**Background**

Homes with both hard floors and carpets want daily cleaning without buckets or daily emptying. A household-appliance maker already builds a docking station that charges, empties and refills a robot. It now needs the robot: a round robot vacuum with two spinning, lifting mop pads, 50,000 a year. The maker has a general appliance works for metal, plastics, finishing, electronics and assembly, and the trade's usual suppliers of castings, machined parts, textiles, rubber, motors and cells.

**Goals**

- Sweep quietly for 4.4 hours per charge, at an average of 17 W, and run at least 45 minutes with full suction and mopping.
- Fan suction of at least 4,500 Pa; room for 250 ml of dust and 70 ml of water.
- Mop at least 230 mm wide, the pads pressing with at least 8 N together.
- Sweep at least 15 mm beyond its right side, along walls.
- Drive at 0.25 m/s, climb 18 mm sills, and carry the pads clear of 10 mm carpet.
- Map rooms in the dark, stop at stairs, and feel a knock of 6 N at the front or either flank.

**Constraints**

- At most 95 mm high and 4.2 kg dry. It must turn on the spot between chair legs 420 mm apart, not counting anything that bends aside.
- The dock is fixed. It has 20 V contacts 66 mm apart and 71.5 mm above the floor, and a suction port of 38 x 26 mm, 53.5 mm up and 42 degrees to the robot's right of rear centre. Its water nozzle is on the centre line, 22 mm up, and its two guide grooves are 29 mm apart.
- Users empty it, clear hair from it and change the pads without tools.
- Indoor use among hair, grit and dirty water; IEC 60335-2-2; any laser in class 1.

## Design

Distances are from the floor under the robot's centre: x to its right, y forward, z up. The drive axle is at y 0.

**1. Two load cases: the sill and the wet floor**

I budget 3.7 kg, or 36 N, with its centre 15 mm ahead of the axle. The caster touches 124 mm ahead, so with the pads up it carries 36 x 15 / 124 = 4.4 N and each wheel 16 N. Lowered pads push up with 10 N at y -95. The caster then takes (36 x 15 + 10 x 95) / 124 = 12 N, and the two wheels keep only 14 N, less what the roller rests on the floor. So the sill sets the drive torque, and mopping sets the grip.

**2. Seeing the room from inside 95 mm**

A scanner turret gives an all-round view, but the scanner's turning head alone adds 16.5 mm to an 84 mm lid: 100.5 mm before it has a roof. I sink the scanner behind a 200 mm wide front window, and the robot is 86 mm high. It sees only the half-circle ahead and must turn to map what lies behind. Two line lasers watch for low obstacles.

**3. The pads claim the rear**

The pads cover y -29 to -161, with their drives above and the fan between. A dust drawer at the rear would need that same room. The bin therefore sits across the middle and lifts out under a magnetic lid. The roller is beneath it at y 13, the battery and main board are in front, the tank is on the left and the emptying duct on the right.

This layout is tail-heavy. Steel plates weighing 0.4 kg, round the caster and in the left front corner, hold the centre 15 mm ahead, and by estimate 11 mm with bin, tank and pads full. Without them it would lie about 4 mm ahead when empty and at the axle when full.

**4. Lifting a pad without wiping its seal**

A sliding spindle in a fixed gearbox moves less mass, but drags 13 mm of wet, gritty shaft through the seal at each lift. I slide the whole gearbox, in 28 mm sleeves on two 4 mm steel pins. Bare sleeves could drag with about 3 N per drive and leave the two pads only 4 N, so a bush of acetal with PTFE sits in each end of a sleeve.

- A spring gives 3 N lowered (0.36 N/mm x 8.5 mm) and 8 N raised. With about 2 N of drive weight, each pad presses with 5 N.
- An M4 screw lifts it. The need is 10 N plus about 2 N of sleeve friction: the screw pulls 22.5 mm beside the spindle, so the bushes, 23 mm apart, take 10 x 22.5 / 23 = 10 N at top and bottom and drag with 2 x 10 x 0.1 = 2 N; the gear motor gives 2π x 0.02 N m x 0.25 / 0.7 mm = 45 N at its peak, and 25 N steadily. The self-locking thread holds the pad up without power.
- The nut has 4 mm of end play, so a lowered pad follows the floor.
- At a friction of 0.8, a pad needs 5 N x 0.8 x 47 mm = 0.19 N m. A motor lying flat, a two-start worm and a spur stage give 0.007 x 50.4 x 0.62 x 0.96 = 0.21 N m. The spindle runs in two 6800 ball bearings.
- A magnet holds the pad's hexagonal steel stem, so it pulls off by hand.

**5. Keeping the wheels down on a sill**

Skids 4 mm above the floor carry the belly over an edge. On an 18 mm sill the body then rides 14 mm high, and fixed wheels would hang. Each wheel sits on a 50 mm arm that swings about its motor's axis and drops 26 mm. A spring keeps 6.9 N on the tyre, 5.1 N when dropped; a stronger one would take load off the pads.

Turning a wheel of 33 mm radius about an 18 mm edge needs 16 N x 29 mm = 0.47 N m. Three spur stages, 60:1, give 0.2 N m steadily and 0.8 N m at the peak. At that peak the last acetal pinion carries 51 N, or 51 / (5 x 0.7 x 0.3) = 49 MPa, against a yield of about 65 MPa: for short jams only, and tooth fatigue is to be worked out. A sealed 688 bearing carries the wheel.

**6. Roller and side brush**

The roller's frame swings 5 mm up and 2 mm down, so it follows carpet. Its motor gives 0.009 x 7.5 = 0.07 N m before losses, at 1,200 rpm. Three rubber blades beat and three bristle strips sweep. With the latched guard off, the roller slides off its square stub and drops out.

The side brush turns at x 114 with a radius of 74 mm, so it reaches x 188. A screw through its hub would need a tool, so the hub snaps over a rubber ring on the drive's square end and pulls off by hand. Its 40:1 train shares the wheel drive's pinion, first gear and second gear.

**7. Air and water**

The fan's 48 mm wheel at 36,000 rpm has a tip speed of 90 m/s, a velocity head of ½ x 1.2 x 90² = 4,900 Pa. A 40 mm wheel at that speed would reach 3,400 Pa. Air passes the roller, a rubber bellows, the bin, mesh, foam and H13 filter, then the fan. Bars 4 mm apart guard the impeller.

A peristaltic pump feeds both pads and shuts the line when it stands. A standpipe vents the tank and spills any overfill under the robot, away from the boards.

**8. Touch, stairs and power**

Two sprung levers hold the bumper out with 2.7 N, rising to 4.5 N at its 4 mm stop, and each works an optical switch. Four cliff sensors look down from 20 mm, two in front and one by each wheel, with beams that slant by 45 degrees. The front pair looks forward, 31 mm ahead of the caster's contact; straight down it would see only 11 mm ahead, and the bumper levers bar its way forward. The pair by the wheels looks back, 15 mm behind their contacts and outside the pads, since straight down it would see nothing behind them. The controller must hold the robot to 0.25 m/s when mopping and 0.1 m/s in reverse; neither limit is in the model yet.

Eight 18650 cells give 14.4 V x 5.2 Ah = 75 Wh. Four cells would halve the run time. Leads cross the wheel housings in saddles under the deck, with slack at the arms, mop drives and roller frame.

**Making it, at 50,000 a year**

- Chassis, deck, bottom cover and battery door: injection-moulded PC-ABS V0, since they surround the pack and boards. Outer covers, ducts and tank: ABS; bumper: PC-ABS. Walls have draft, and side openings need slides.
- Gear cases and wheel housings: moulded PBT-GF30, for steady shaft centres. The mop sleeves are drilled after moulding so that they are parallel.
- Gears: moulded acetal and PA6. The worm wheel's helical teeth are hobbed, and the brass worm is turned.
- Tyres: TPU moulded over ABS hubs. Mop discs: ABS moulded round their stems.
- Plates: stamped galvanised steel. Caster stem: cold-headed.
- Roller blades and floor lip: extruded rubber. Felt, foam and cloth: die-cut.
- Bought: motors, fan, pump, scanner, lasers, sensors, pack, bearings, bushes, seals, hoses and screws.

**Building and servicing it**

1. Build the wheel arms, side brush drive, mop drives and roller module on the bench.
2. Fit guide pins, caster, steel plates, sensors and bumper levers to the chassis.
3. Add wheel arms, housings and springs, then side brush drive, pump, tank and hoses.
4. Add fan, ducts, mop drives and lift motors, then lasers and main board; plug in the leads so far.
5. Fit bumper, roller module, bottom cover and bellows, then rear wall and deck.
6. Fit battery and door, roller, guard, brush, pads, bin and lid.

The battery comes out from below behind two screws.

**Check against the brief**

- Height: met, 86 of 95 mm.
- Turning room: met; the pads sweep a 365 mm circle, between legs 420 mm apart.
- Mass: 3.7 kg by estimate, to be weighed.
- Quiet running: 75 / 17 = 4.4 h, with no reserve; the 17 W and the noise are to be tested. A higher draw would need cells above 2.6 Ah.
- Full power: about 89 W, so 50 minutes; to be tested.
- Suction: the fan is rated at 5,000 Pa; leakage is to be tested.
- Dust: not shown; 251 ml by calculation is too near 250 ml for rounded figures. The bin takes about 300 ml to the brim, of which some 55 ml lies over the inlet: 245 ml, 5 ml short under a flat lid. Its lid is hollowed by 1.2 mm beside and before the filters, which adds 48 cm² x 1.2 mm = 6 ml; the usable room is to be tested, and the bin enlarged if it falls short. Water: met, 83 ml for 70 ml, of which about 79 ml can be drawn, but only eight minutes at the pump's full 10 ml/min, so long mopping relies on the dock, or for 45 minutes on 79 / 45 = 1.8 ml/min, still to be tried.
- Mopping width: met, 266 mm overall for 230 mm. A 2 mm gap lies between the pads, and 35 mm beside a wall stays dry.
- Pad force: 10 N by calculation, before friction in the sleeves, which must stay below 1 N per drive. A pad's torque loads its two pins, 48 mm apart, with 0.19 / 0.048 = 4 N each; at a friction of 0.1 the bushes drag with 2 x 4 x 0.1 = 0.8 N, which leaves 8.4 N on the pads, barely over 8 N; to be tested, with stiffer mop springs if it falls short.
- Side sweep: met, 20 mm beyond the bumper for 15 mm.
- Speed: met, 85 rpm gives 0.29 m/s for 0.25 m/s.
- Sill: torque suffices and the skirt clears 21 mm, but the raised pads, at 13 mm, drag over a narrow sill until their lift grows by more than 5 mm. A smooth tyre would need a friction of 29 / 15 = 2 on the edge, so the lugs must bite or the wheels grow; the grip is to be tested.
- Carpet: raised pads stand at 13 mm, but their rear edge dips if the wheels sink deeper than the caster: in a 10 mm pile, 3 x 124 / 161 = 2.3 mm deeper is the most they can bear. To be tested; more lift would help here too.
- Mapping: forward view only; to be tested.
- Knock: 4.5 N plus friction; to be tested at the flanks.
- Stairs: mopping leaves about 12 N on the wheels. At a friction of 0.5 the robot stops from 0.29 m/s in 3.7 x 0.29² / (2 x 6) = 26 mm, after 3 mm in the 10 ms allowed for the sensors: 29 mm of the 31 mm that the front pair sees ahead. A full tank and the load that braking shifts to the caster could use up the rest, hence the limit of 0.25 m/s: 19 + 3 = 22 mm. An edge met at a slant is seen at least 37 mm before the middle of a tyre reaches it. Backing at 0.1 m/s takes 4 mm of the 15 mm seen behind. Stopping is to be tested, on dark and glossy floors too.
- Dock: contacts, port, valve and guide ribs match its positions; docking is to be tested.
- Access without tools: met for bin, roller, pads and side brush; the pull that frees the brush is to be tested.
- Hair, grit and dirty water: felts and seals guard the bearings; life is to be tested.
- IEC 60335-2-2 and laser class: to be tested. The line lasers are bought in class 1; the scanner's class must still be specified.

**Backing towards the stairs**

The sensors by the wheels see a step only when the robot's rear already hangs over it. The centre of mass, 11 mm or more ahead of the axle, must then keep it from tipping; if it doesn't, the rear edge needs cliff sensors. Of all the tests, stopping at stairs comes first and holds up the release: 3.7 kg could fall on someone.

design.py (build123d, millimetres) builds the pieces and their assembly, and ends with product, the parts list, where each made piece names the folder of its shop programs. Its other words: bodies: what moves as one, the first standing still; joins: how the copies of a body hold; joints: a tree, each at 0 in the pose drawn; stops: copies that meet at the end of a range; couples: gears, screws, belts and cables; followers: pushed along until they touch; rolls: how it runs on the floor; springs: their two ends; cables: drawn only; order: each copy with the way it comes from, and how far; show: about six seconds of the product at work; along: threaded on before the wire is fixed; slings: cloth or cord fast to two bodies; bends: pressed aside as the other moves; limbs: a latch, tab or flap that bends as part of its piece; yearly: how many are made in a year; spec: the ratings, loads, sizes and flows of such a product; drives: what moves each axis. Part 1 of 5:

FILE: design.py
"""Round robot vacuum with two spinning, lifting mop pads. x to its right, y forward, z up."""

import math

from build123d import *


# ---- Moulding
DRAFT = 0.6
WALL, THICK = 2.5, 3  # rear wall and guard; bumper, bottom cover and door
THIN = 2.0  # gear cases, ducts, ribs
BOSS_D, PILOT_D, PILOT_L, CLEAR_D = 6.5, 2.3, 9, 3.3  # ST2.9 thread-forming screws
SMALL_BOSS_D, SMALL_PILOT_D, SMALL_CLEAR_D = 5.2, 1.75, 2.5  # ST2.2
HOOK_GAP = 1.15  # from a wall to the snap arm that passes its catch
LEAD_IN = 0.4  # chamfer at the mouth of a seat, and on what enters it
ADD, CUT, KEEP = Mode.ADD, Mode.SUBTRACT, Mode.INTERSECT
SIDES = (1, -1)  # right, left

# ---- Body
BODY_R, HEIGHT = 165, 86
CLEARANCE = 11
FLOOR_Z, FLOOR_TOP = 26, 29  # the chassis floor
DECK_Z, LID_Z, LID_TOP = 78, 81, 84
LID_R, LID_FRONT_R, LID_STEP_Y = 164.5, 155, -4.5
WALL_END_Y, WALL_TOP = -14.5, 80.7
WALL_FOOT_REAR, WALL_FOOT_SIDE = 26.5, 21
PANEL_W, PANEL_Z, PANEL_R, PANEL_BACK, PANEL_LAP = 122, 55, 164.5, 161.8, 3
PANE_Z, PANE_H, PANE_CORNER = 71.5, 13.5, 4
REAR_WINDOW_W, SURROUND_W, SURROUND_ANGLE = 32, 28, 11.6
CONTACT_L, CONTACT_W, CONTACT_T = 18, 4, 0.4
CONTACT_LEG, CONTACT_TAB = 4.5, 3
VENT_COLUMNS, VENT_PITCH, VENT_ROWS = 35, 4.9, (32, 36.5, 41, 45.5)
VENT_D, VENT_END_D = 2.8, (1.6, 1.7, 1.9, 2.1, 2.3, 2.5)  # the six outer columns are blind
PORT_ANGLE, PORT_W, PORT_H, PORT_Z = 42, 38.5, 26, 53.5
SCOOP_ANGLE, SCOOP_W, SCOOP_H = 41, 37, 3
SPEAKER_ANGLE, SPEAKER_Z, SPEAKER_R = 69.5, 56.5, 158
GRILLE_PITCH_Y, GRILLE_PITCH_Z, GRILLE_D = 3.3, 5, 1.6
KEY_Y, KEY_X, KEY_D = 68, 16, 13
KEY_TRAVEL, KEY_PLAY = 0.3, 0.25
BEZEL_L, BEZEL_W, BEZEL_RIM = 54, 22, 3.5

# ---- Bumper
BUMPER_PROUD, BUMPER_END_Y, BUMPER_TRAVEL = 1, -5.5, 4
LEDGE_R, LEDGE_TOP, RIDGE_R = 155.6, 80.6, 162
SKIRT_Z, SKIRT_TOP, SKIRT_R = 21, 33, 168
FLANGE_Z, FLANGE_TOP = 23.5, 25.7
SIDE_WINDOW_ANGLE, SIDE_WINDOW_W, SIDE_WINDOW_H, SIDE_WINDOW_Z = 107, 35, 28, 49.5
FRONT_WINDOW_W, FRONT_WINDOW_H, FRONT_WINDOW_Z, WINDOW_T = 200, 26, 62, 1.7
FRONT_R, FRONT_Y, RIM_WALL_R, FLANK_WALL_R = 162.2, -4, 161.3, 159.3  # about the centre of the pressed bumper
GUIDE = (62, 136)  # pegs that the bumper's slots run on
END_TAB = (150, 20, 38)  # inner, rear and front edge of the tabs that hold the bumper's ends down
BUMPER_YAW = 1  # a blow on one flank swings it about the far peg, 2.4 mm inward, and works the near lever alone
LEVER_PIVOT, LEVER_L, LEVER_Z, LEVER_H = (20, 146), 36, 32.5, 6
LEVER_SPRING_X, LEVER_SPRING_Y = 45, 130

# ---- Gears: (module, teeth)
PINION, FIRST, SECOND_PINION, WHEEL_GEAR = (0.5, 12), (0.5, 48), (0.7, 12), (0.7, 45)
BRUSH_GEAR = (0.7, 30)
ROLLER_FIRST, ROLLER_PINION, ROLLER_GEAR = (0.5, 60), (0.8, 20), (0.8, 30)
WORM_WHEEL, MOP_PINION, MOP_GEAR, WORM_D, WORM_STARTS = (0.5, 31), (0.7, 12), (0.7, 39), 5.6, 2  # 50.4 : 1; all gears are greased
SHIFT = 0.3  # on the 12-tooth pinions; their mates have as much less
GEAR_PIN_D, WORM_PINION_W, WORM_WHEEL_W, MOP_GEAR_W = 2, 7, 5, 6.5
STAGE_A, STAGE_B, STAGE_C, CASE_TOP = (2.5, 6), (6.3, 10.3), (10.6, 15.6), 16  # heights over the motor's face

# ---- Wheels
WHEEL_X, WHEEL_R, WHEEL_W, RIM_R, LUGS = 115, 33, 18, 28.5, 18
ARM_X, ARM_DROP, HORN_L = 125, 32, 30
WELL_X0, WELL_X1, WELL_Y0, WELL_Y1, WELL_ROOF = 104.5, 144, -36, 66.5, 54
SLEEVE_D, SLEEVE_L, TRUNNION_D, SPRING_X, ANCHOR_Y = 29, 24, 8.7, 141.2, -20
CASTER_Y, CASTER_TRAIL, CASTER_R, CASTER_W, CASTER_SOCKET = 131, 7, 10, 13, (28, 39)
PEG_R, PEG_D, DROP_SWITCH, PLUNGER_L, PLUNGER_TRAVEL = 27, 3, (131, 39.5), 3.5, 2.5  # the horn's peg presses the switch 2 mm in, at the end of the drop
SKID_Z, CASTER_SKID_X, ROLLER_SKID_X = 4, 24, 50
# The counterweights keep the centre of mass 15 mm ahead of the axle, and 11 mm with a full tank, a full bin and wet, raised pads.
WEIGHT_T, WEIGHT_PLATES, SIDE_WEIGHT_PLATES = 3, 4, 8
SIDE_WEIGHT = [(-83, 77), (-83, 127), (-101, 114), (-118, 97), (-132, 77)]  # opposite the side brush drive

# ---- Roller
ROLLER_Y, ROLLER_Z, ROLLER_R = 13, 20, 20
CORE_D, CORE_BORE, CORE_L, CAP_D, BLOCK_T, BLOCK_L = 22, 13, 152, 25, 3, 7
SLOT_FLOOR, SLOT_ROOF, SLOT_W, SLOT_NECK, STRIP_ANGLES = 8.2, 9.7, 3.8, 2, (0, 120, 240, 60, 180, 300)  # T-slots for three blades, then three bristle strips
MOUTH_REAR, MOUTH_FRONT, LIP_T = -4.5, 28.5, 0.8  # the guard's window, and the floor lip on its rear edge
HOOD_R, HOOD_X, HOOD_Z, TRAIN_LEAN = 21.5, 83.5, 6.5, 15
PIVOT_Y, PIVOT_Z, PIVOT_X, PIVOT_D = 56, 21, 40, 5
FLOAT, DIP = 6.5, 3  # degrees up and down from where the roller lies on the floor
THROAT_W, THROAT_L, THROAT_Y, THROAT_TOP, BELLOWS_TOP = 56, 14, 10, 45.5, 55.6
INLET_X, INLET_Y, INLET_NECK, INLET_Z = 41.5, (-12.5, 29), 29.5, 50  # the shelf of the chassis that holds the top of the bellows
LATCH_X, LATCH_Z, STUB_L, ROLLER_SHIFT = 61, 15, 6, 7.6  # with the guard off, the roller slides off its stub and drops out

# ---- Motors: (can diameter, length, boss diameter, screw pitch)
WHEEL_MOTOR, ROLLER_MOTOR, MOP_MOTOR, BRUSH_MOTOR = (24.4, 31, 6.4, 17), (27.7, 38, 10, 16), (27.7, 32.6, 10, 16), (24.4, 18, 6.4, 17)
SHAFT_D, SHAFT_L, WORM_SHAFT_D, WORM_L = 2, 7, 2.3, 10

# ---- Side brush
BRUSH, BRUSH_R, BRUSH_POSE = (114, 86), 74, -31
TUFT_ANGLES, TUFT_SLOT_TOP = (0, 120, 240), 6.2
BRUSH_TRAIN, BRUSH_MOTOR_Z, BRUSH_HUB_TOP, BRUSH_BUSH_L = 136, 47.3, 12.5, 6
BRUSH_GRIP, BRUSH_STUB_Z = (2.3, 6, 1.5), 8  # a rubber ring, screwed to the drive's square end, holds the brush; a hand pulls it off

# ---- Mops
MOP, PAD_R, DISC_R, PAD_HOLE = (67, -95), 66, 61, 36
PILE_T, BACKING_T, TAPE_T = 4, 3, 1
MOP_LIFT = 13
MOP_SINK, NUT_POCKET, NUT_H = 2, 7.2, 3.2  # a lowered pad floats 2 mm either way
MOP_TRAIN, MOP_PLATE_Z, MOP_CAP_Z, WORM_Z, MOP_FACE = -72, 34, 51, 46, 13
MOP_PINS, MOP_SCREW = ((-24, 12), (24, 12)), (0, 22.5)  # guide pins and lead screw, from the spindle
LIFT_POSTS, LIFT_PLATE_Z, LIFT_PLATE_T = ((-12, 3), (12, 3)), 49, 1.2  # from the lead screw
STEM_AF, STEM_Z, STEM_TOP, SPINDLE_FOOT, MOP_BEARING_Z = 5, 8, 32, 20, 28
MOP_CAP_SCREWS, MOP_SLEEVE_TOP, MOP_SPRING_Z = [(14, 19), (9.3, -18.3)], 62, 58.5
GUIDE_PIN_L, SLEEVE_BORE, THRUST_PIN_V = 55, 5.46, 7  # the worm's shaft ends on a hardened pin
MOP_BUSH = (4.2, 5.5, 4)  # bore, outside and length; one is pressed into each end of a sleeve
NOZZLES = [(97, -95), (-88, -73.6)]  # the hoses end under the floor, 30 mm from each spindle

# ---- Air and water
BIN_X, BIN_REAR, BIN_FRONT, BIN_Z, BIN_TOP = 80, -62, -14, FLOOR_TOP, 77
BIN_CONE, GRIP_Y, HOOK_X, HOOK_Z = (60, -38), -38, 60, 68
NOSE_X, NOSE_Y, NOSE_Z = 38, 25, 55
FILTER_W, FILTER_H, FILTER_Y, FILTER_T, FOAM_T = 76, 44, -57.4, 9, 3  # the filters lean with the rear wall
OUTLET_W, OUTLET_H, OUTLET_Z = 58, 32, 55
GASKET_T, SEAL_T, LID_SEAL_T = 3.5, 3, 1.5  # foam, squeezed by 25 to 40 %
EMPTY_Y, EMPTY_W, EMPTY_H, EMPTY_Z = -42, 16, 22, 47
FAN_Y, FAN_R, FAN_Z, FAN_TOP, SPOUT_W, SPOUT_Z, SPOUT_H = -103, 30, 31, 60, 30, 37, 12
FAN_SOCKET = (-7, -23)
INTAKE_X, INTAKE_Y, INTAKE_Z, INTAKE_TOP, EMPTYING_X = 35, -64.5, 62, 77, 82
EXHAUST_Y, EXHAUST_TOP, EMPTYING_TOP = -136, 51.5, 69.5
TANK_X, TANK_Y, TANK_R, TANK_TOP = -101, -47, 161, 75.5
OVERFLOW, OVERFLOW_BORE, OVERFLOW_TOP, LEVEL_X = (-112, -85), 4, 73.5, -133.5  # a standpipe vents the tank and spills under the robot
BIN_MAGNET, FINGER_W, FINGER_L, FINGER_Y, FINGER_WALLS = (28, -8.5), 15, 38, -41, (70, 64)  # the wells beside the bin; their walls end at these heights
SPIGOT_X, SPIGOT_Y, SPIGOT_Z = -95.5, (-69, -107), 33.5  # the tank's outlet and inlet
PUMP, PUMP_D, PUMP_Z, PUMP_END = (-92.7, -20), 15, 8.2, -41.5  # its lug, and its axis and ports from there
PUMP_PORTS = [(4.7, -3.7), (-4.8, 3), (4.7, 2)]  # inlet, and an outlet for each pad
HOSE_D, HOSE_BORE, HOSE_BEND, SPIGOT_D, BARB_D, SPIGOT_BORE, SPIGOT_GRIP = 4, 2, 6, 2.5, 2.9, 1, 5
CHANNEL_W, FILL_Y, FEED_Y = 3.8, -119.3, -125.3  # the hoses are pressed into channels as deep as the floor, behind the mop spindles
FILL_RUN = [(-32, FILL_Y), (-87.5, FILL_Y)]
FEED_RUNS = [(-97.5, -94), (-97.5, -116), (-86, FEED_Y), (-34, FEED_Y)], [(34, FEED_Y), (80, FEED_Y), (NOZZLES[0][0], -113)]
FILL_RISE, FEED_CROSSING = [(-15, -129), (-88.5, SPIGOT_Y[1])], (20, -133.6)  # where they lie above the floor
VALVE_Y, VALVE_Z, GUIDE_RIB_X, GUIDE_RIB_Z = -129, 22, 14.5, 20

# ---- Electrics
PACK_L, PACK_W, PACK_Y, PACK_Z = 135, 38, 84, 14  # eight 18650 cells
PACK_LEAD, NICHE_X = (-12, 53), 27  # its plug lies in a niche of the pocket
BOARD_L, BOARD_W, BOARD_Y, BOARD_Z, BOARD_T = 176, 60, 75, 58, 1.6
MODULE, MODULE_W, MODULE_H = (33, -3), 30, 2.5  # the navigation processor, on the main board
ANTENNA_SIZE, ANTENNA_Y, ANTENNA_Z, ANTENNA_SOCKET = (35, 9, 0.4), 7.5, 48.5, (4.3, -14)  # on the right wheel housing, clear of metal; its socket on the module
SINK_W, SINK_L, SINK_LEG, SINK_SCREWS = 43, 34, 3, [(-18.7, -11), (18.7, 11)]
KEY_BOARD_L, KEY_BOARD_W, KEY_BOARD_Z = 66, 18, 70.9
DOCK_BOARD_L, DOCK_BOARD_W, DOCK_BOARD_Y, DOCK_BOARD_Z = 36, 20, -154, 67.5
BEACON_X, BEACON_HOOD = 3.6, (20, 11, 6.2)  # the receivers lie each side of the hood's middle wall
LIDAR_Y, LIDAR_Z, LIDAR_EAR, LIDAR_SOCKET = 128, 44, 23, (-22, -9)
LASER, LASER_Z, LASER_TOE = (45, 119), 50, 12
CLIFFS, CLIFF_Z = [(33, 123), (152, -7)], 34
WALL_SENSOR, WALL_SENSOR_Z, LUG_W = (151.5, 26), 44, 6.6
BUMP_SWITCH, BUMP_SWITCH_Z = (56, 122), 30
LIFT_SWITCH, LIFT_SWITCH_Z = (41, -109), 47
CARPET, CARPET_D = (-112, 88), 14
ROW_X, ROW_Y, ROW_PITCH = 65, -25, 6.8  # a row of upright sockets at each end of the main board
EDGE_SOCKETS = {"right wheel": (88, -11, 0), "wall": (88, 2.5, 0), "side brush": (88, 11, 0), "left wheel": (-88, -11, 180), "tank level": (-88, 2.5, 180), "carpet": (-88, 13, 180),
                "scanner": (-22, 30, 90), "right front cliff": (33, 30, 90), "left front cliff": (-33, 30, 90), "right line laser": (44, 30, 90),
                "left line laser": (-44, 30, 90), "right bumper": (65, 30, 90), "left bumper": (-65, 30, 90), "roller": (-38, -30, 270),
                "bin": (2, -30, 270), "keys": (14, -30, 270)}  # x, y, the way it faces
DOCK_PADS, DOCK_SOCKET_Y = (14.5, 4), -4
LANES, LANE_TURN, LANE_Z, MOUTH_Z = (105, 108, 111, 114, 117, 133, 148), 96, 74.1, 62  # cables
LEVEL_LANE, JOG, CROSSINGS, FAN_LANES = 120, 4.5, {1: -74.5, 2: -109, 3: -112, 4: -115}, (-125.5, -129)  # lanes turn inward at these y
STACK_X, STACK_Z, TANK_HOOKS, HOOK_SHELF = 99, {1: 69.2, 2: 76.2, 3: 73.9, 4: 71.6}, (-63, -97), 66  # beside the tank they lie one over another


def at(angle, r):
    """The point at that angle from the rear, toward the right side."""
    return r * math.sin(math.radians(angle)), -r * math.cos(math.radians(angle))


def polar(angle, r, start=(0, 0)):
    return start[0] + r * math.cos(math.radians(angle)), start[1] + r * math.sin(math.radians(angle))


def both(*places):
    """Each place on the right, then on the left."""
    return [(side * x, y) for x, y in places for side in SIDES]


def centres(a, b):
    return a[0] * (a[1] + b[1]) / 2


# ---- Screw and magnet places
WALL_LUG_ANGLES, POST_R, POST_D, DIMPLE_Z, LUG_Z = (31.5, 79), 157, 9, 75.5, 73
REAR_POSTS, FRONT_POSTS = both(*(at(a, POST_R) for a in WALL_LUG_ANGLES)), both((57, 112))
MAGNETS, MAGNET_Z = both((92, 100), (28, -143)), 78.5
COVER_SCREWS, DOOR_SCREWS, WELL_Z, UNDER_BOSS_Z = both((44, 130), (67, 49), (99, 104)), both((76, PACK_Y)), 18, 20.5
HOUSING_SCREWS = [(134, -42.5), (97, 71)]
TANK_SCREWS, EMPTYING_SCREWS = [(-120, -42.5), (-147, -42.5)], [(120, -42.5), (136, -77)]
INTAKE_SCREWS, EXHAUST_SCREWS, DOCK_GUIDE_SCREWS = both((40, -71)), both((24, -145)), both((9.5, -143))
BOARD_HOLES, WEIGHT_SCREWS = both((77, 17), (77, -21)), both((21, 115))
SIDE_WEIGHT_SCREWS = [(-96, 86), (-91, 112)]
KEY_BOARD_HOLES, DOCK_BOARD_HOLES = both((29, 0)), both((14, -6.5))

# ---- Sizes that follow
FIRST_X = centres(SECOND_PINION, WHEEL_GEAR) + centres(PINION, FIRST)
SECOND_X, ARM_L = centres(SECOND_PINION, WHEEL_GEAR), FIRST_X + centres(PINION, FIRST)
ARM_R = WHEEL_GEAR[0] * (WHEEL_GEAR[1] + 2) / 2 + 0.55 + THIN
ARM_SCREWS = [(-ARM_R - 3, 0), (ARM_L - 6, 17.7), (ARM_L - 6, -17.7)]
BRUSH_SECOND_X = centres(SECOND_PINION, BRUSH_GEAR)
BRUSH_FIRST_X = BRUSH_SECOND_X + centres(PINION, FIRST)
BRUSH_MOTOR_X = BRUSH_FIRST_X + centres(PINION, FIRST)
BRUSH_SCREWS = [(BRUSH_SECOND_X + 2, -19.5), (BRUSH_MOTOR_X + 16, 0)]
BRUSH_BASE_SCREWS = [(-18, 0), (BRUSH_MOTOR_X + 9.6, -11.5)]
BRUSH_GEAR_FOOT = BRUSH_MOTOR_Z - BRUSH_HUB_TOP
SPINDLE_GEAR_Z = MOP_PLATE_Z + THIN + 0.5
ROLLER_FIRST_X = centres(ROLLER_PINION, ROLLER_GEAR)
ROLLER_MOTOR_X = ROLLER_FIRST_X + centres(PINION, ROLLER_FIRST)
ROLLER_PILLARS, ROLLER_CASE_SCREW, ROLLER_CASE_TOP, ROLLER_BEARING_Z = [(0, 19.5), (0, -19.5)], (ROLLER_MOTOR_X, -17.8), 11.8, -4.5
MOP_WHEEL_U = centres(MOP_PINION, MOP_GEAR)
WORM_ANGLE = math.asin(WORM_STARTS * WORM_WHEEL[0] / WORM_D)  # lead angle, and the wheel's helix: 10.3 degrees
WORM_MODULE = WORM_WHEEL[0] / math.cos(WORM_ANGLE)
WORM_U = MOP_WHEEL_U + (WORM_MODULE * WORM_WHEEL[1] + WORM_D) / 2
WHEEL_LEAD = math.pi * WORM_MODULE * WORM_WHEEL[1] / math.tan(WORM_ANGLE)  # of the worm wheel's teeth
SWAY, SETBACK = (math.sin(math.radians(BUMPER_YAW)) * v for v in GUIDE[::-1])  # how far the swung bumper's centre moves aside and back
PAD_TOP = PILE_T + BACKING_T + TAPE_T
LEAN = math.tan(math.radians(DRAFT))


# ======================================================================== sketches and features

def rect(x0, x1, y0, y1, r=0):
    with BuildSketch() as s:
        with Locations(((x0 + x1) / 2, (y0 + y1) / 2)):
            RectangleRounded(abs(x1 - x0), abs(y1 - y0), r) if r else Rectangle(abs(x1 - x0), abs(y1 - y0))
    return s.sketch


def centred(w, h, r=0, x=0, y=0):
    return rect(x - w / 2, x + w / 2, y - h / 2, y + h / 2, r)


def discs(places, d):
    with BuildSketch() as s:
        with Locations(*places):
            Circle(d / 2)
    return s.sketch


def disc(d, x=0, y=0):
    return discs([(x, y)], d)


def slot(a, b, w):
    with BuildSketch() as s:
        with Locations(Location(((a[0] + b[0]) / 2, (a[1] + b[1]) / 2), math.degrees(math.atan2(b[1] - a[1], b[0] - a[0])))):
            SlotCenterToCenter(math.dist(a, b), w)
    return s.sketch


def outline(points, r=0):
    """A polygon, its corners rounded to r."""
    area = sum(a[0] * b[1] - a[1] * b[0] for a, b in zip(points, [*points[1:], points[0]]))
    with BuildSketch() as s:
        Polygon(*(points if area > 0 else points[::-1]), align=None)
        if r:
            fillet(s.vertices(), r)
    return s.sketch


def hexagon(across_flats, x=0, y=0):
    return outline([polar(60 * k, across_flats / math.sqrt(3), (x, y)) for k in range(6)])


def belt(*circles):
    """The outline that a taut band makes round circles (x, y, r), given counter-clockwise."""
    pairs = list(zip(circles, [*circles[1:], circles[0]]))
    normals = [math.degrees(math.atan2(b[1] - a[1], b[0] - a[0]) - math.acos((a[2] - b[2]) / math.dist(a[:2], b[:2]))) for a, b in pairs]
    with BuildSketch() as s:
        with BuildLine():
            for k, (a, b) in enumerate(pairs):
                CenterArc(a[:2], a[2], normals[k - 1], (normals[k] - normals[k - 1]) % 360)
                Line(polar(normals[k], a[2], a), polar(normals[k], b[2], b))
        make_face()
    return s.sketch


def prisms(sketch, z0, z1, draft=0, on=Plane.XY):
    """The sketch's faces drawn from z0 to z1 of a plane; with draft they narrow toward z1."""
    way, solids = (1 if z1 > z0 else -1), []
    for face in sketch.faces():
        solid = Solid.extrude(face.moved(Location((0, 0, z0))), (0, 0, z1 - z0))
        if draft:
            walls = [f for f in solid.faces() if abs(f.normal_at().Z) < 0.5]
            solid = solid.draft(walls, Plane((0, 0, z0), z_dir=(0, 0, way)), draft)
        solids.append(solid.moved(on.location))
    return solids


def drafted(sketch, z0, z1, mode=ADD, on=Plane.XY, draft=DRAFT):
    add(prisms(sketch, z0, z1, draft, on), mode=mode)


def straight(sketch, z0, z1, mode=ADD, on=Plane.XY):
    add(prisms(sketch, z0, z1, 0, on), mode=mode)


def holes(places, d, z0, z1, on=Plane.XY):
    straight(discs(places, d), z0, z1, CUT, on)


def pilots(places, z0, z1, d=PILOT_D, on=Plane.XY):
    """Holes for thread-forming screws, from their mouth at z0; d holds half way down."""
    drafted(discs(places, d + abs(z1 - z0) * LEAN), z0, z1, CUT, on)


def bosses(places, z0, z1, d=BOSS_D, pilot=PILOT_D, depth=PILOT_L, on=Plane.XY, draft=DRAFT):
    """Screw bosses that stand from z0 to z1, with their pilot holes."""
    drafted(discs(places, d + abs(z1 - z0) * LEAN), z0, z1, on=on, draft=draft)
    pilots(places, z1, z1 - math.copysign(depth, z1 - z0), pilot, on)


def revolved(profile, x=0, y=0):
    """A solid of revolution about z from (r, z) points; a point (r, z, radius) is rounded."""
    with BuildPart() as p:
        with BuildSketch(Plane.XZ) as s:
            add(outline([point[:2] for point in profile]))
            for r, z, *radius in profile:
                if radius:
                    fillet(s.vertices().sort_by_distance((r, z, 0))[0], radius[0])
        revolve(axis=Axis.Z)
    return p.part.moved(Location((x, y, 0)))


def turned(profile, mode=ADD, x=0, y=0):
    add(revolved(profile, x, y), mode=mode)


def lead_in(places, d, z, inward, size=LEAD_IN):
    """Chamfers at the mouths of holes, which run on from z upward (1) or downward (-1)."""
    add([revolved([(0, z), (d / 2 + size, z), (d / 2 - 0.1, z + inward * (size + 0.1)), (0, z + inward * (size + 0.1))], x, y) for x, y in places], mode=CUT)


def shaft_lead(d, z, back, size=LEAD_IN):
    """The chamfer where a seat begins on a shaft, which runs on from z upward (1) or downward (-1)."""
    turned([(d / 2 - size, z), (d / 2 + 0.1, z), (d / 2 + 0.1, z + back * (size + 0.1))], CUT)


def barb(root, way, length):
    """A barbed spigot for the hose."""
    profile = [(0, 0), (SPIGOT_D / 2, 0), (SPIGOT_D / 2, length - 2.7), (BARB_D / 2, length - 2.4), (SPIGOT_D / 2 - 0.1, length), (0, length)]
    add(revolved(profile).moved(Plane(origin=root, z_dir=way).location))


def saddle(plan, notch, foot, floor=LANE_Z - 1.5):
    """A wall with a notch that leads lie in; the deck shuts it."""
    drafted(plan, foot, DECK_Z - 0.4)
    drafted(notch, DECK_Z, floor, CUT)


def facing(angle):
    """The plane through the body's axis whose z points out at that angle from the rear; its y is up."""
    return Plane(origin=(0, 0, 0), x_dir=(*at(angle + 90, 1), 0), z_dir=(*at(angle, 1), 0))


REAR, ACROSS = facing(0), facing(90)  # sketches on ACROSS are in (y, z) and are drawn along x


def skin(z, inside=0):
    """Radius of the drafted wall at a height."""
    return BODY_R - inside - (z - WALL_FOOT_SIDE) * LEAN


def band(r0, r1, z0=10, z1=90):
    return [(r0, z0), (r1, z0), (r1, z1), (r0, z1)]


def wall_band(outer, inner):
    """A ring parallel to the drafted wall, between two depths under its skin."""
    return [(skin(10, inner), 10), (skin(10, outer), 10), (skin(90, outer), 90), (skin(90, inner), 90)]


def curved(sketch, profile, angle=0):
    """The part of a ring that lies behind a sketch, seen from outside at that angle."""
    return revolved(profile).moved(Rotation(0, 0, angle + 90)) & prisms(sketch, 60, 175, on=facing(angle))[0]


def teeth(module, count, shift=0.0):
    """An involute outline, 20 degrees, with a tooth on +x and the backlash of a moulded gear."""
    pitch, angle = module * count / 2, math.radians(20)
    base, tip, root = pitch * math.cos(angle), pitch + module * (1 + shift), pitch - module * (1.25 - shift)
    thick = module * (math.pi / 2 + 2 * shift * math.tan(angle) - 0.1)
    involute = lambda r: math.sqrt(max(r * r / base / base - 1, 0)) - math.acos(min(base / r, 1))
    half = lambda r: math.degrees(thick / pitch / 2 + involute(pitch) - involute(r))
    start = base if base > root + 0.2 * module else root
    edges, step = [], 360 / count
    for k in range(count):
        for side in (-1, 1):
            flank = [polar(k * step + side * half(r), r) for r in (start, (start + tip) / 2, tip)]
            edges.append(Edge.make_three_point_arc(*flank))
            if start > root:
                edges.append(Edge.make_line(polar(k * step + side * half(root), root), flank[0]))
        edges.append(Edge.make_line(polar(k * step - half(tip), tip), polar(k * step + half(tip), tip)))
        edges.append(Edge.make_line(polar(k * step + half(root), root), polar((k + 1) * step - half(root), root)))
    return Face(Wire(edges))


def meshed(turn, driver, driven, toward=0):
    """The angle at which a gear meshes with one that stands at turn; it lies in the direction toward from it."""
    return toward + 180 + 180 / driven[1] - (turn - toward) * driver[1] / driven[1]


# ======================================================================== covers

def stepped(rear_r, front_r, step_y):
    """Plan of lid and deck: the full circle behind the bumper's ends, a smaller one inside the bumper."""
    outer, inner = math.sqrt(rear_r**2 - WALL_END_Y**2), math.sqrt(front_r**2 - step_y**2)
    with BuildSketch() as s:
        with BuildLine():
            ThreePointArc((-outer, WALL_END_Y), (0, -rear_r), (outer, WALL_END_Y))
            Line((outer, WALL_END_Y), (inner, step_y))
            ThreePointArc((inner, step_y), (0, front_r), (-inner, step_y))
            Line((-inner, step_y), (-outer, WALL_END_Y))
        make_face()
    return s.sketch


def key_oval(inset, y=0):
    reach = (BEZEL_L - BEZEL_W) / 2
    return slot((-reach, y), (reach, y), BEZEL_W - 2 * inset)


def make_lid():
    with BuildPart() as lid:
        drafted(stepped(LID_R, LID_FRONT_R, LID_STEP_Y), LID_Z, LID_TOP)
        chamfer(lid.edges().group_by(Axis.Z)[-1], 0.8)
        straight(key_oval(-0.2, KEY_Y), LID_Z, LID_TOP, CUT)
        straight(key_oval(-0.8, KEY_Y), LID_Z, (LID_Z + LID_TOP) / 2, CUT)  # clears the bezel's gate
        drafted(discs(MAGNETS, 9.4), LID_Z, MAGNET_Z, draft=3)  # magnet cups, which also locate it
        holes(MAGNETS, 6.05, MAGNET_Z, MAGNET_Z + 2)
    return lid.part


def make_key_bezel():
    with BuildPart() as bezel:
        drafted(key_oval(0), LID_Z, LID_TOP + 0.5, draft=1)
        chamfer(bezel.edges().group_by(Axis.Z)[-1], 0.8)
        drafted(key_oval(BEZEL_RIM - 0.07), LID_TOP + 0.5, LID_Z, CUT, draft=1)
    return bezel.part


def make_key_plate():
    with BuildPart() as plate:
        straight(key_oval(BEZEL_RIM + 0.05), LID_Z, LID_TOP)
        holes(both((KEY_X, 0)), KEY_D - 0.1, LID_Z, LID_TOP)
        straight(slot((-3, 0), (3, 0), 1), LID_Z, LID_TOP, CUT)  # light slit
    return plate.part


def make_key():
    r, flange, foot = KEY_D / 2 - 0.3, DECK_Z - KEY_PLAY, DECK_Z - KEY_PLAY - 1.1
    with BuildPart() as key:
        turned([(0, LID_TOP), (r - 0.1, LID_TOP, 0.5), (r, flange), (r + 1.2, flange), (r + 1.2, foot), (r - 1.4, foot),
                (r - 1.5, LID_TOP - 1.6), (1.5, LID_TOP - 1.6), (1.4, DECK_Z - 0.5), (0, DECK_Z - 0.5)])  # flange and stem
    return key.part


def vents():
    """(x, diameter, open) for each column of exhaust holes."""
    half = VENT_COLUMNS // 2
    return [(k * VENT_PITCH, *((VENT_END_D[half - abs(k)], False) if half - abs(k) < len(VENT_END_D) else (VENT_D, True))) for k in range(-half, half + 1)]


def vent_pins(x, d, through):
    face = math.sqrt(skin(VENT_ROWS[1]) ** 2 - x * x)
    return prisms(discs([(x, z) for z in VENT_ROWS], d + 0.05), face + 1.5, face - (5 if through else 1.3), 1, REAR)


def wall_foot(rise=0):
    """What lies under the rear wall's sloping lower edge, as a (y, z) sketch."""
    slope = (WALL_FOOT_REAR - WALL_FOOT_SIDE) / (BODY_R + WALL_END_Y)
    return outline([(y, WALL_FOOT_SIDE + rise + (WALL_END_Y - y) * slope) for y in (-230, 60)] + [(60, -30), (-230, -30)])


def wall_ring():
    waist = skin(DIMPLE_Z, WALL)
    return [(skin(15, WALL), 15), (skin(15), 15), (skin(WALL_TOP), WALL_TOP), (waist + 0.1, WALL_TOP), (waist, DIMPLE_Z)]


def seen_along(angle, width, r, axis):
    """Middle and width, on x (0) or y (1), of a patch of the wall at that angle."""
    half = math.degrees(math.asin(width / 2 / r))
    a, b = (at(angle + way * half, r)[axis] for way in SIDES)
    return (a + b) / 2, abs(a - b)


PORT_X, PORT_SPAN = seen_along(PORT_ANGLE, PORT_W, BODY_R, 0)
SIDE_WINDOW_Y, SIDE_WINDOW_SPAN = seen_along(SIDE_WINDOW_ANGLE, SIDE_WINDOW_W, BODY_R + BUMPER_PROUD, 1)


def port(inset):
    """The emptying port is drawn along y, with the vents."""
    return prisms(centred(PORT_SPAN + 0.4 - 2 * inset, PORT_H + 0.4 - 2 * inset, 1.5, PORT_X, PORT_Z), 140, 95, DRAFT, REAR)[0]


def make_rear_wall(vent_stock=0):
    with BuildPart() as wall:
        add(revolved(wall_ring()).moved(Rotation(0, 0, 90)))
        drafted(rect(-180, 180, -180, WALL_END_Y + 0.3), 15, 85, KEEP)
        straight(wall_foot(), -180, 180, CUT, ACROSS)
        for angle in (side * a for a in WALL_LUG_ANGLES for side in SIDES):  # lugs under the deck screws
            lug = (disc(POST_D, 0, -POST_R) + rect(-POST_D / 2, POST_D / 2, -POST_R - 6, -POST_R)) - disc(CLEAR_D, 0, -POST_R)
            straight(lug.rotate(Axis.Z, angle), LUG_Z, DIMPLE_Z)
        straight(centred(PANEL_W + 0.4, 60, 3.2, y=PANEL_Z + 29.8), 140, 170, CUT, REAR)
        add(port(0), mode=CUT)
        reach = (SCOOP_W**2 / 4 + SCOOP_H**2) / (2 * SCOOP_H)
        add(curved(disc(2 * reach, 0, WALL_TOP - SCOOP_H + reach), [(skin(77), 77), (170, 77), (170, 82), (skin(82, 1.7), 82)], SCOOP_ANGLE), mode=CUT)  # finger scoop
        add([pin for x, d, through in vents() for pin in vent_pins(x, d - vent_stock, through)], mode=CUT)
        grille_y = at(SPEAKER_ANGLE, BODY_R)[1]
        holes([(grille_y + i * GRILLE_PITCH_Y, SPEAKER_Z + k * GRILLE_PITCH_Z) for i in range(-2, 3) for k in range(-1, 2)], GRILLE_D, 140, 170, ACROSS)
    return wall.part


def make_contact_panel():
    inner, pane_x = PANEL_BACK, at(SURROUND_ANGLE, PANEL_R - WALL / 2)[0]
    with BuildPart() as panel:
        add(curved(centred(PANEL_W, 60, 3, y=PANEL_Z + 30), band(inner, PANEL_R, 10, WALL_TOP)))
        frame = centred(PANEL_W + 2 * PANEL_LAP, 60, 3, y=PANEL_Z + 30 - PANEL_LAP) - centred(PANEL_W - 3, 60, 3, y=PANEL_Z + 31.5)
        back = [(inner - 1.2, 10), (skin(10, WALL), 10), (skin(DIMPLE_Z, WALL), DIMPLE_Z), (inner - 1.2, DIMPLE_Z)]
        add(curved(frame, back))  # welding flange behind the wall
        straight(centred(REAR_WINDOW_W + 0.2, PANE_H + 0.2, PANE_CORNER, y=PANE_Z), 150, 170, CUT, REAR)
        for side in SIDES:
            straight(centred(SURROUND_W + 0.2, PANE_H + 0.2, PANE_CORNER, side * pane_x, PANE_Z), 150, 170, CUT, REAR)
        bosses([(x, DOCK_BOARD_Z + z) for x, z in DOCK_BOARD_HOLES], inner + 0.2, -DOCK_BOARD_Y, SMALL_BOSS_D, SMALL_PILOT_D, 6.5, REAR)
    return panel.part


def panel_pane(w):
    """A curved pane, flush with the panel, with a flange behind it; it faces -y."""
    add(curved(centred(w, PANE_H, PANE_CORNER), band(PANEL_BACK, PANEL_R, -20, 20)))
    add(curved(centred(w + 2, PANE_H + 0.2, PANE_CORNER), band(PANEL_BACK - 1.2, PANEL_BACK, -20, 20)))


def bumper_skin(z, inside=0):
    return skin(z, inside - BUMPER_PROUD)


def front_window(inset):
    return centred(FRONT_WINDOW_W - 2 * inset, FRONT_WINDOW_H - 2 * inset, 6 - inset, y=FRONT_WINDOW_Z)


def side_window(inset):
    return centred(SIDE_WINDOW_SPAN - 2 * inset, SIDE_WINDOW_H - 2 * inset, 2.5 - inset, SIDE_WINDOW_Y, SIDE_WINDOW_Z)


WINDOWS = ((front_window, 180), (side_window, 90))


def bumper_pane(window):
    """A pane that lies flush in its rebate; it faces -y."""
    add(curved(window(0.15), wall_band(-BUMPER_PROUD, WINDOW_T - BUMPER_PROUD)))


def make_rear_window():
    with BuildPart() as window:
        panel_pane(REAR_WINDOW_W)
    return window.part


def make_contact_surround():
    end, seat = CONTACT_L / 2, PANEL_R - CONTACT_T - 0.1
    with BuildPart() as surround:
        panel_pane(SURROUND_W)
        straight(rect(-end - 1.2, end + 1.2, -CONTACT_W / 2, CONTACT_W / 2), seat, 170, CUT, REAR)
        for x0, x1 in ((-end - 0.3, -end + 1), (end - 1, end + 1.2)):
            straight(rect(x0, x1, -CONTACT_W / 2, CONTACT_W / 2), 150, 170, CUT, REAR)
    return surround.part


def contact_strip(height, gap):
    """A bent strip whose face lies on z = 0: a ring of that height with the gap cut out."""
    end, t = CONTACT_L / 2, CONTACT_T
    with BuildPart() as contact:
        straight(rect(-end, end, 0, height, 2 * t) - rect(-end + t, end - t, t, height - t, t) - gap, -CONTACT_W / 2, CONTACT_W / 2, on=REAR)
    return contact.part


def make_charge_contact():
    """Its tabs are folded over behind the surround."""
    return contact_strip(CONTACT_LEG, centred(CONTACT_L - 2 * CONTACT_TAB, 2, y=CONTACT_LEG))


def make_port_flap():
    """It hangs by its top from a frame that seals the emptying duct against the wall; its outer edge is cut square to the wall, so that it swings free."""
    top, half = PORT_Z + PORT_H / 2, PORT_SPAN / 2
    with BuildPart() as flap:
        add(revolved(wall_band(0.1, WALL + 0.5)) & port(0.2) & prisms(rect(-PORT_W, PORT_W / 2, 0, 90), 60, 175, on=facing(PORT_ANGLE))[0])
        frame = rect(PORT_X - half - 6.8, PORT_X + half + 5, FLOOR_TOP + 0.3, top + 5) - rect(PORT_X - half - 0.5, PORT_X + half + 0.5, 0, top - 2.5)
        add(curved(frame, wall_band(WALL, WALL + 1.6)))
    return flap.part


def bumper_ring():
    return [(bumper_skin(FLANGE_TOP, THICK), FLANGE_TOP), (bumper_skin(FLANGE_TOP), FLANGE_TOP), (bumper_skin(HEIGHT), HEIGHT, 1.4), (RIDGE_R + 0.1, HEIGHT, 1.4),
            (RIDGE_R, LEDGE_TOP, 1.8), (LEDGE_R, LEDGE_TOP), (LEDGE_R, DECK_Z), (bumper_skin(DECK_Z, THICK), DECK_Z)]


def bumper_plan():
    """The front half, with ends that follow the lid's step."""
    return outline([(-180, 180), (-180, BUMPER_END_Y), (-BODY_R + 1, BUMPER_END_Y), (-LEDGE_R + 3, BUMPER_END_Y + 10), (LEDGE_R - 3, BUMPER_END_Y + 10),
                    (BODY_R - 1, BUMPER_END_Y), (180, BUMPER_END_Y), (180, 180)])


def make_bumper():
    with BuildPart() as bumper:
        add(revolved(bumper_ring()).moved(Rotation(0, 0, -90)))
        drafted(bumper_plan(), FLANGE_TOP, HEIGHT + 1, KEEP)
        straight(outline([(BUMPER_END_Y - 1, LEDGE_TOP), (BUMPER_END_Y + 4, HEIGHT + 1), (BUMPER_END_Y - 1, HEIGHT + 1)]), -180, 180, CUT, ACROSS)  # the ridge runs out
        for window, angle in WINDOWS:
            add(curved(window(0), wall_band(-5, WINDOW_T - BUMPER_PROUD), angle), mode=CUT)
            straight(window(2), 100, 170, CUT, facing(angle))
    return bumper.part


def make_bumper_skirt():
    inner, x, y = bumper_skin(FLANGE_TOP), *GUIDE
    with BuildPart() as skirt:
        add(revolved([(inner - 5, FLANGE_Z), (inner - 2, FLANGE_Z), (inner - 1.9, SKIRT_Z), (inner + 0.3, SKIRT_Z), (SKIRT_R, FLANGE_TOP), (inner + 1.1, SKIRT_TOP),
                      (inner + 0.1, SKIRT_TOP), (inner, FLANGE_TOP), (inner - 5, FLANGE_TOP)]).moved(Rotation(0, 0, -90)))
        add(prisms(bumper_plan(), FLANGE_TOP, SKIRT_TOP + 1, DRAFT)[0] + prisms(bumper_plan(), FLANGE_TOP, SKIRT_Z - 1, DRAFT)[0], mode=KEEP)
        for side in SIDES:  # slotted tabs
            tab = rect(side * (x - 9), side * (x + 9), y - 6, 170, 3) & disc(2 * inner - 6)
            straight(tab - slot((side * x, y), (side * x, y + BUMPER_TRAVEL), BOSS_D + 0.3), FLANGE_Z, FLANGE_TOP)
        for side in SIDES:  # these lie under the chassis floor, and bear the robot when it is lifted by its sides
            straight(rect(side * END_TAB[0], side * 170, *END_TAB[1:], 3) & disc(2 * inner - 6), FLANGE_Z, FLANGE_TOP)
    return skirt.part


def make_front_window():
    with BuildPart() as window:
        bumper_pane(front_window)
    return window.part


def make_side_window():
    with BuildPart() as window:
        bumper_pane(side_window)
    return window.part


def fringe(r, reach, count):
    """A cloth's edge of short, rounded tufts."""
    step = 360 / count
    with BuildSketch() as s:
        with BuildLine():
            for k in range(count):
                ThreePointArc(polar(k * step, r), polar((k + 0.5) * step, r + reach * (1, 0.7, 0.9)[k % 3]), polar((k + 1) * step, r))
        make_face()
        Circle(PAD_HOLE / 2, mode=CUT)
    return s.sketch


def make_mop_pile():
    with BuildPart() as pile:
        straight(fringe(PAD_R - 1.8, 1.8, 90), 0, PILE_T)
    return pile.part


def make_mop_backing():
    with BuildPart() as backing:
        straight(fringe(PAD_R - 3.8, 1.6, 96), 0, BACKING_T)
    return backing.part


def make_hook_tape():
    with BuildPart() as tape:
        straight(disc(2 * DISC_R - 3) - disc(84), 0, TAPE_T)
    return tape.part


def make_mop_disc():
    r, top, hub = PAD_HOLE / 2 + 0.5, PAD_TOP + 2.4, SPINDLE_FOOT
    with BuildPart() as p:
        turned([(0, 3), (r - 0.1, 3, 1), (r, PAD_TOP), (DISC_R, PAD_TOP), (DISC_R, PAD_TOP + 1.8, 0.8), (DISC_R - 3, PAD_TOP + 1.8), (DISC_R - 3.6, top),
                (r - 2, top), (r - 2.1, 5), (5.4, 5), (5.2, hub), (0, hub)])
        holes([(0, 0)], 4.5, 3, STEM_Z)
        straight(hexagon(STEM_AF), STEM_Z, hub, CUT)
        gutter = math.dist(MOP, NOZZLES[0])  # water drips through these slots
        straight(disc(2 * gutter + 7) - disc(2 * gutter - 7) - [centred(100, 6).rotate(Axis.Z, a) for a in (0, 60, 120)], PAD_TOP, top, CUT)
    return p.part


def valve_cradle():
    return disc(7, 0, VALVE_Z) + outline([(-3.5, VALVE_Z), (3.5, VALVE_Z), (3.6, FLOOR_Z + 1), (-3.6, FLOOR_Z + 1)])


def make_dock_guide():
    """Two ribs that centre the robot on its dock, and the cradle of the refill valve between them."""
    x, plate = GUIDE_RIB_X, FLOOR_Z - THIN
    with BuildPart() as guide:
        straight(rect(-x - 1, x + 1, -152, -136), plate, FLOOR_Z)
        for side in SIDES:
            profile = outline([(-160.5, FLOOR_Z), (-160, GUIDE_RIB_Z), (-155, GUIDE_RIB_Z), (-135, plate - 1), (-135, FLOOR_Z)])
            add(prisms(rect(side * (x - 1.6), side * (x + 1.6), -170, -130), FLOOR_Z, GUIDE_RIB_Z - 1, 2)[0] & prisms(profile, -20, 20, on=ACROSS)[0])
        drafted(rect(-5.3, 5.3, -146, -136), plate, VALVE_Z - 5.3)
        straight(valve_cradle(), 130, 148, CUT, REAR)
        holes(DOCK_GUIDE_SCREWS, CLEAR_D, plate, FLOOR_Z)
    return guide.part


def tuft_slot(angle):
    return rect(20, 27, -1.75, 1.75).rotate(Axis.Z, angle)


def make_brush_hub():
    """Its first arm lies on +x."""
    with BuildPart() as hub:
        turned([(0, BRUSH_STUB_Z), (3.3, BRUSH_STUB_Z), (3.4, 3.5), (11, 3.5), (10.8, 7, 1), (5.2, 9), (5, BRUSH_HUB_TOP), (0, BRUSH_HUB_TOP)])
        turned([(5, 3), (9, 3), (8.9, 5.4), (5.1, 6.8)], CUT)
        for angle in TUFT_ANGLES:
            drafted(outline([(9.5, -3.3), (26, -3), (26, 3), (9.5, 3.3)]).rotate(Axis.Z, angle), 3.5, 7.4, draft=2)
            straight(tuft_slot(angle), 3, TUFT_SLOT_TOP, CUT)
        drafted(centred(5.15, 5.15), BRUSH_HUB_TOP, BRUSH_STUB_Z - 0.1, CUT)  # its lower edge snaps over the rubber ring
        drafted(centred(5.75, 5.75), BRUSH_HUB_TOP, BRUSH_HUB_TOP - 0.4, CUT, draft=45)
    return hub.part


def make_brush_tuft():
    with BuildPart() as tuft:
        for x, z, w, h in ((20, 5, 3.4, 2.4), (26.2, 5, 3.4, 2.4), (BRUSH_R, 0.65, 6, 1.3)):
            with BuildSketch(Plane.YZ.offset(x)):
                with Locations((0, z)):
                    RectangleRounded(w, h, 0.4)
        loft(ruled=True)
    return tuft.part


# ======================================================================== chassis, deck and underside

def pillars(places, top, d=7.2, core=3.6):
    """Screw posts on the chassis floor, cored from below."""
    drafted(discs(places, d), FLOOR_TOP, top)
    drafted(discs(places, core), FLOOR_Z, top - PILOT_L, CUT)
    pilots(places, top, top - PILOT_L)


def cheeks(place, top, turn=0):
    """A fork on a post, which clocks a sensor by its lug."""
    spot = Location(place, turn)
    drafted(rect(-LUG_W / 2 - 1.9, LUG_W / 2 + 1.9, 0, 3.7).moved(spot), FLOOR_TOP, top + 1.8)
    straight(rect(-LUG_W / 2 - 0.05, LUG_W / 2 + 0.05, -1, 5).moved(spot), top, top + 2, CUT)


def arch(r, x, y, foot):
    """A round top about (x, y) on legs that spread by the draft down to foot."""
    right, left = polar(DRAFT, r, (x, y)), polar(180 - DRAFT, r, (x, y))
    spread = (right[1] - foot) * LEAN
    with BuildSketch() as s:
        with BuildLine():
            ThreePointArc(right, (x, y + r), left)
            Polyline(left, (left[0] - spread, foot), (right[0] + spread, foot), right)
        make_face()
    return s.sketch


def trough(r, x, y, top):
    """The same, open upward."""
    return arch(r, x, y, 2 * y - top).rotate(Axis((x, y, 0), (0, 0, 1)), 180)


def well_plan(grow=0, side=1):
    x0, x1, y0, y1 = WELL_X0 - grow, WELL_X1 + grow, WELL_Y0 - grow, WELL_Y1 + grow
    return outline([(side * x, y) for x, y in ((x0, y0), (x1, y0), (x1, WELL_Y1 - 4.5 + grow / 2), (WELL_X1 - 7 + grow / 2, y1), (x0, y1))])


def moved(places, start):
    return [(start[0] + x, start[1] + y) for x, y in places]


BRUSH_PLANE = Plane(origin=(*BRUSH, BRUSH_MOTOR_Z), x_dir=(*polar(BRUSH_TRAIN, 1), 0), z_dir=(0, 0, -1))
BRUSH_POSTS = [tuple(BRUSH_PLANE.from_local_coords(p))[:2] for p in BRUSH_SCREWS]
GUIDE_PINS, LIFT_SCREW = both(*moved(MOP_PINS, MOP)), moved([MOP_SCREW], MOP)[0]
LIFT_PLATE_SCREWS, BOARD_POSTS = both(*moved(LIFT_POSTS, LIFT_SCREW)), moved(BOARD_HOLES, (0, BOARD_Y))
ROLLER_BAY = (-102, 96, -15.3, 40)
POCKET_TOP, NICHE_Y, GUIDE_PIN_Z, CHASSIS_SPRUE = PACK_Z + PACK_W + 0.4, 44.5, 25.5, (0, -17.8)
DECK_POSTS = [(REAR_POSTS, LUG_Z), (FRONT_POSTS, DIMPLE_Z)]
PILLARS = [(BOARD_POSTS, BOARD_Z), (BRUSH_POSTS, BRUSH_MOTOR_Z - THIN), (LIFT_PLATE_SCREWS, LIFT_PLATE_Z), (both(LIFT_SWITCH), LIFT_SWITCH_Z),
           (INTAKE_SCREWS, INTAKE_Z), (both((LIDAR_EAR, LIDAR_Y)), LIDAR_Z), (both(LASER), LASER_Z), ([WALL_SENSOR], WALL_SENSOR_Z)]


def pack_plan(grow):
    return centred(PACK_L + 2 * grow, PACK_W + 2 * grow, 1 + grow, y=PACK_Y)


def plug_window():
    return centred(26, 14, 0, *PACK_LEAD)

def hose_channels(w=CHANNEL_W):
    """Each runs on under the hose where that rises out of it."""
    left, right = FEED_RUNS
    x, y = FEED_CROSSING
    runs = ([FILL_RISE[0], *FILL_RUN, FILL_RISE[1]], [(left[0][0], left[0][1] + 9), *left[1:], (-x, y)], [(x, y), *right])
    channels = []
    for run in runs:
        with BuildSketch() as s:
            with BuildLine():
                FilletPolyline(*run, radius=HOSE_BEND)
                offset(amount=w / 2)
            make_face()
            add(centred(2 * x + CHANNEL_W - w, 400), mode=CUT)
        channels.append(s.sketch)
    return channels


def inlet_shelf():
    return rect(-INLET_X, INLET_X, *INLET_Y, 2) + rect(-INLET_NECK, INLET_NECK, INLET_Y[1] - 1, NICHE_Y - 1)


def under_shelf():
    """The roller bay runs on under the shelf's neck."""
    return prisms(rect(-INLET_NECK - 0.6, INLET_NECK + 0.6, INLET_Y[1] - 3, NICHE_Y - WALL + 0.6), FLOOR_Z, INLET_Z, DRAFT)
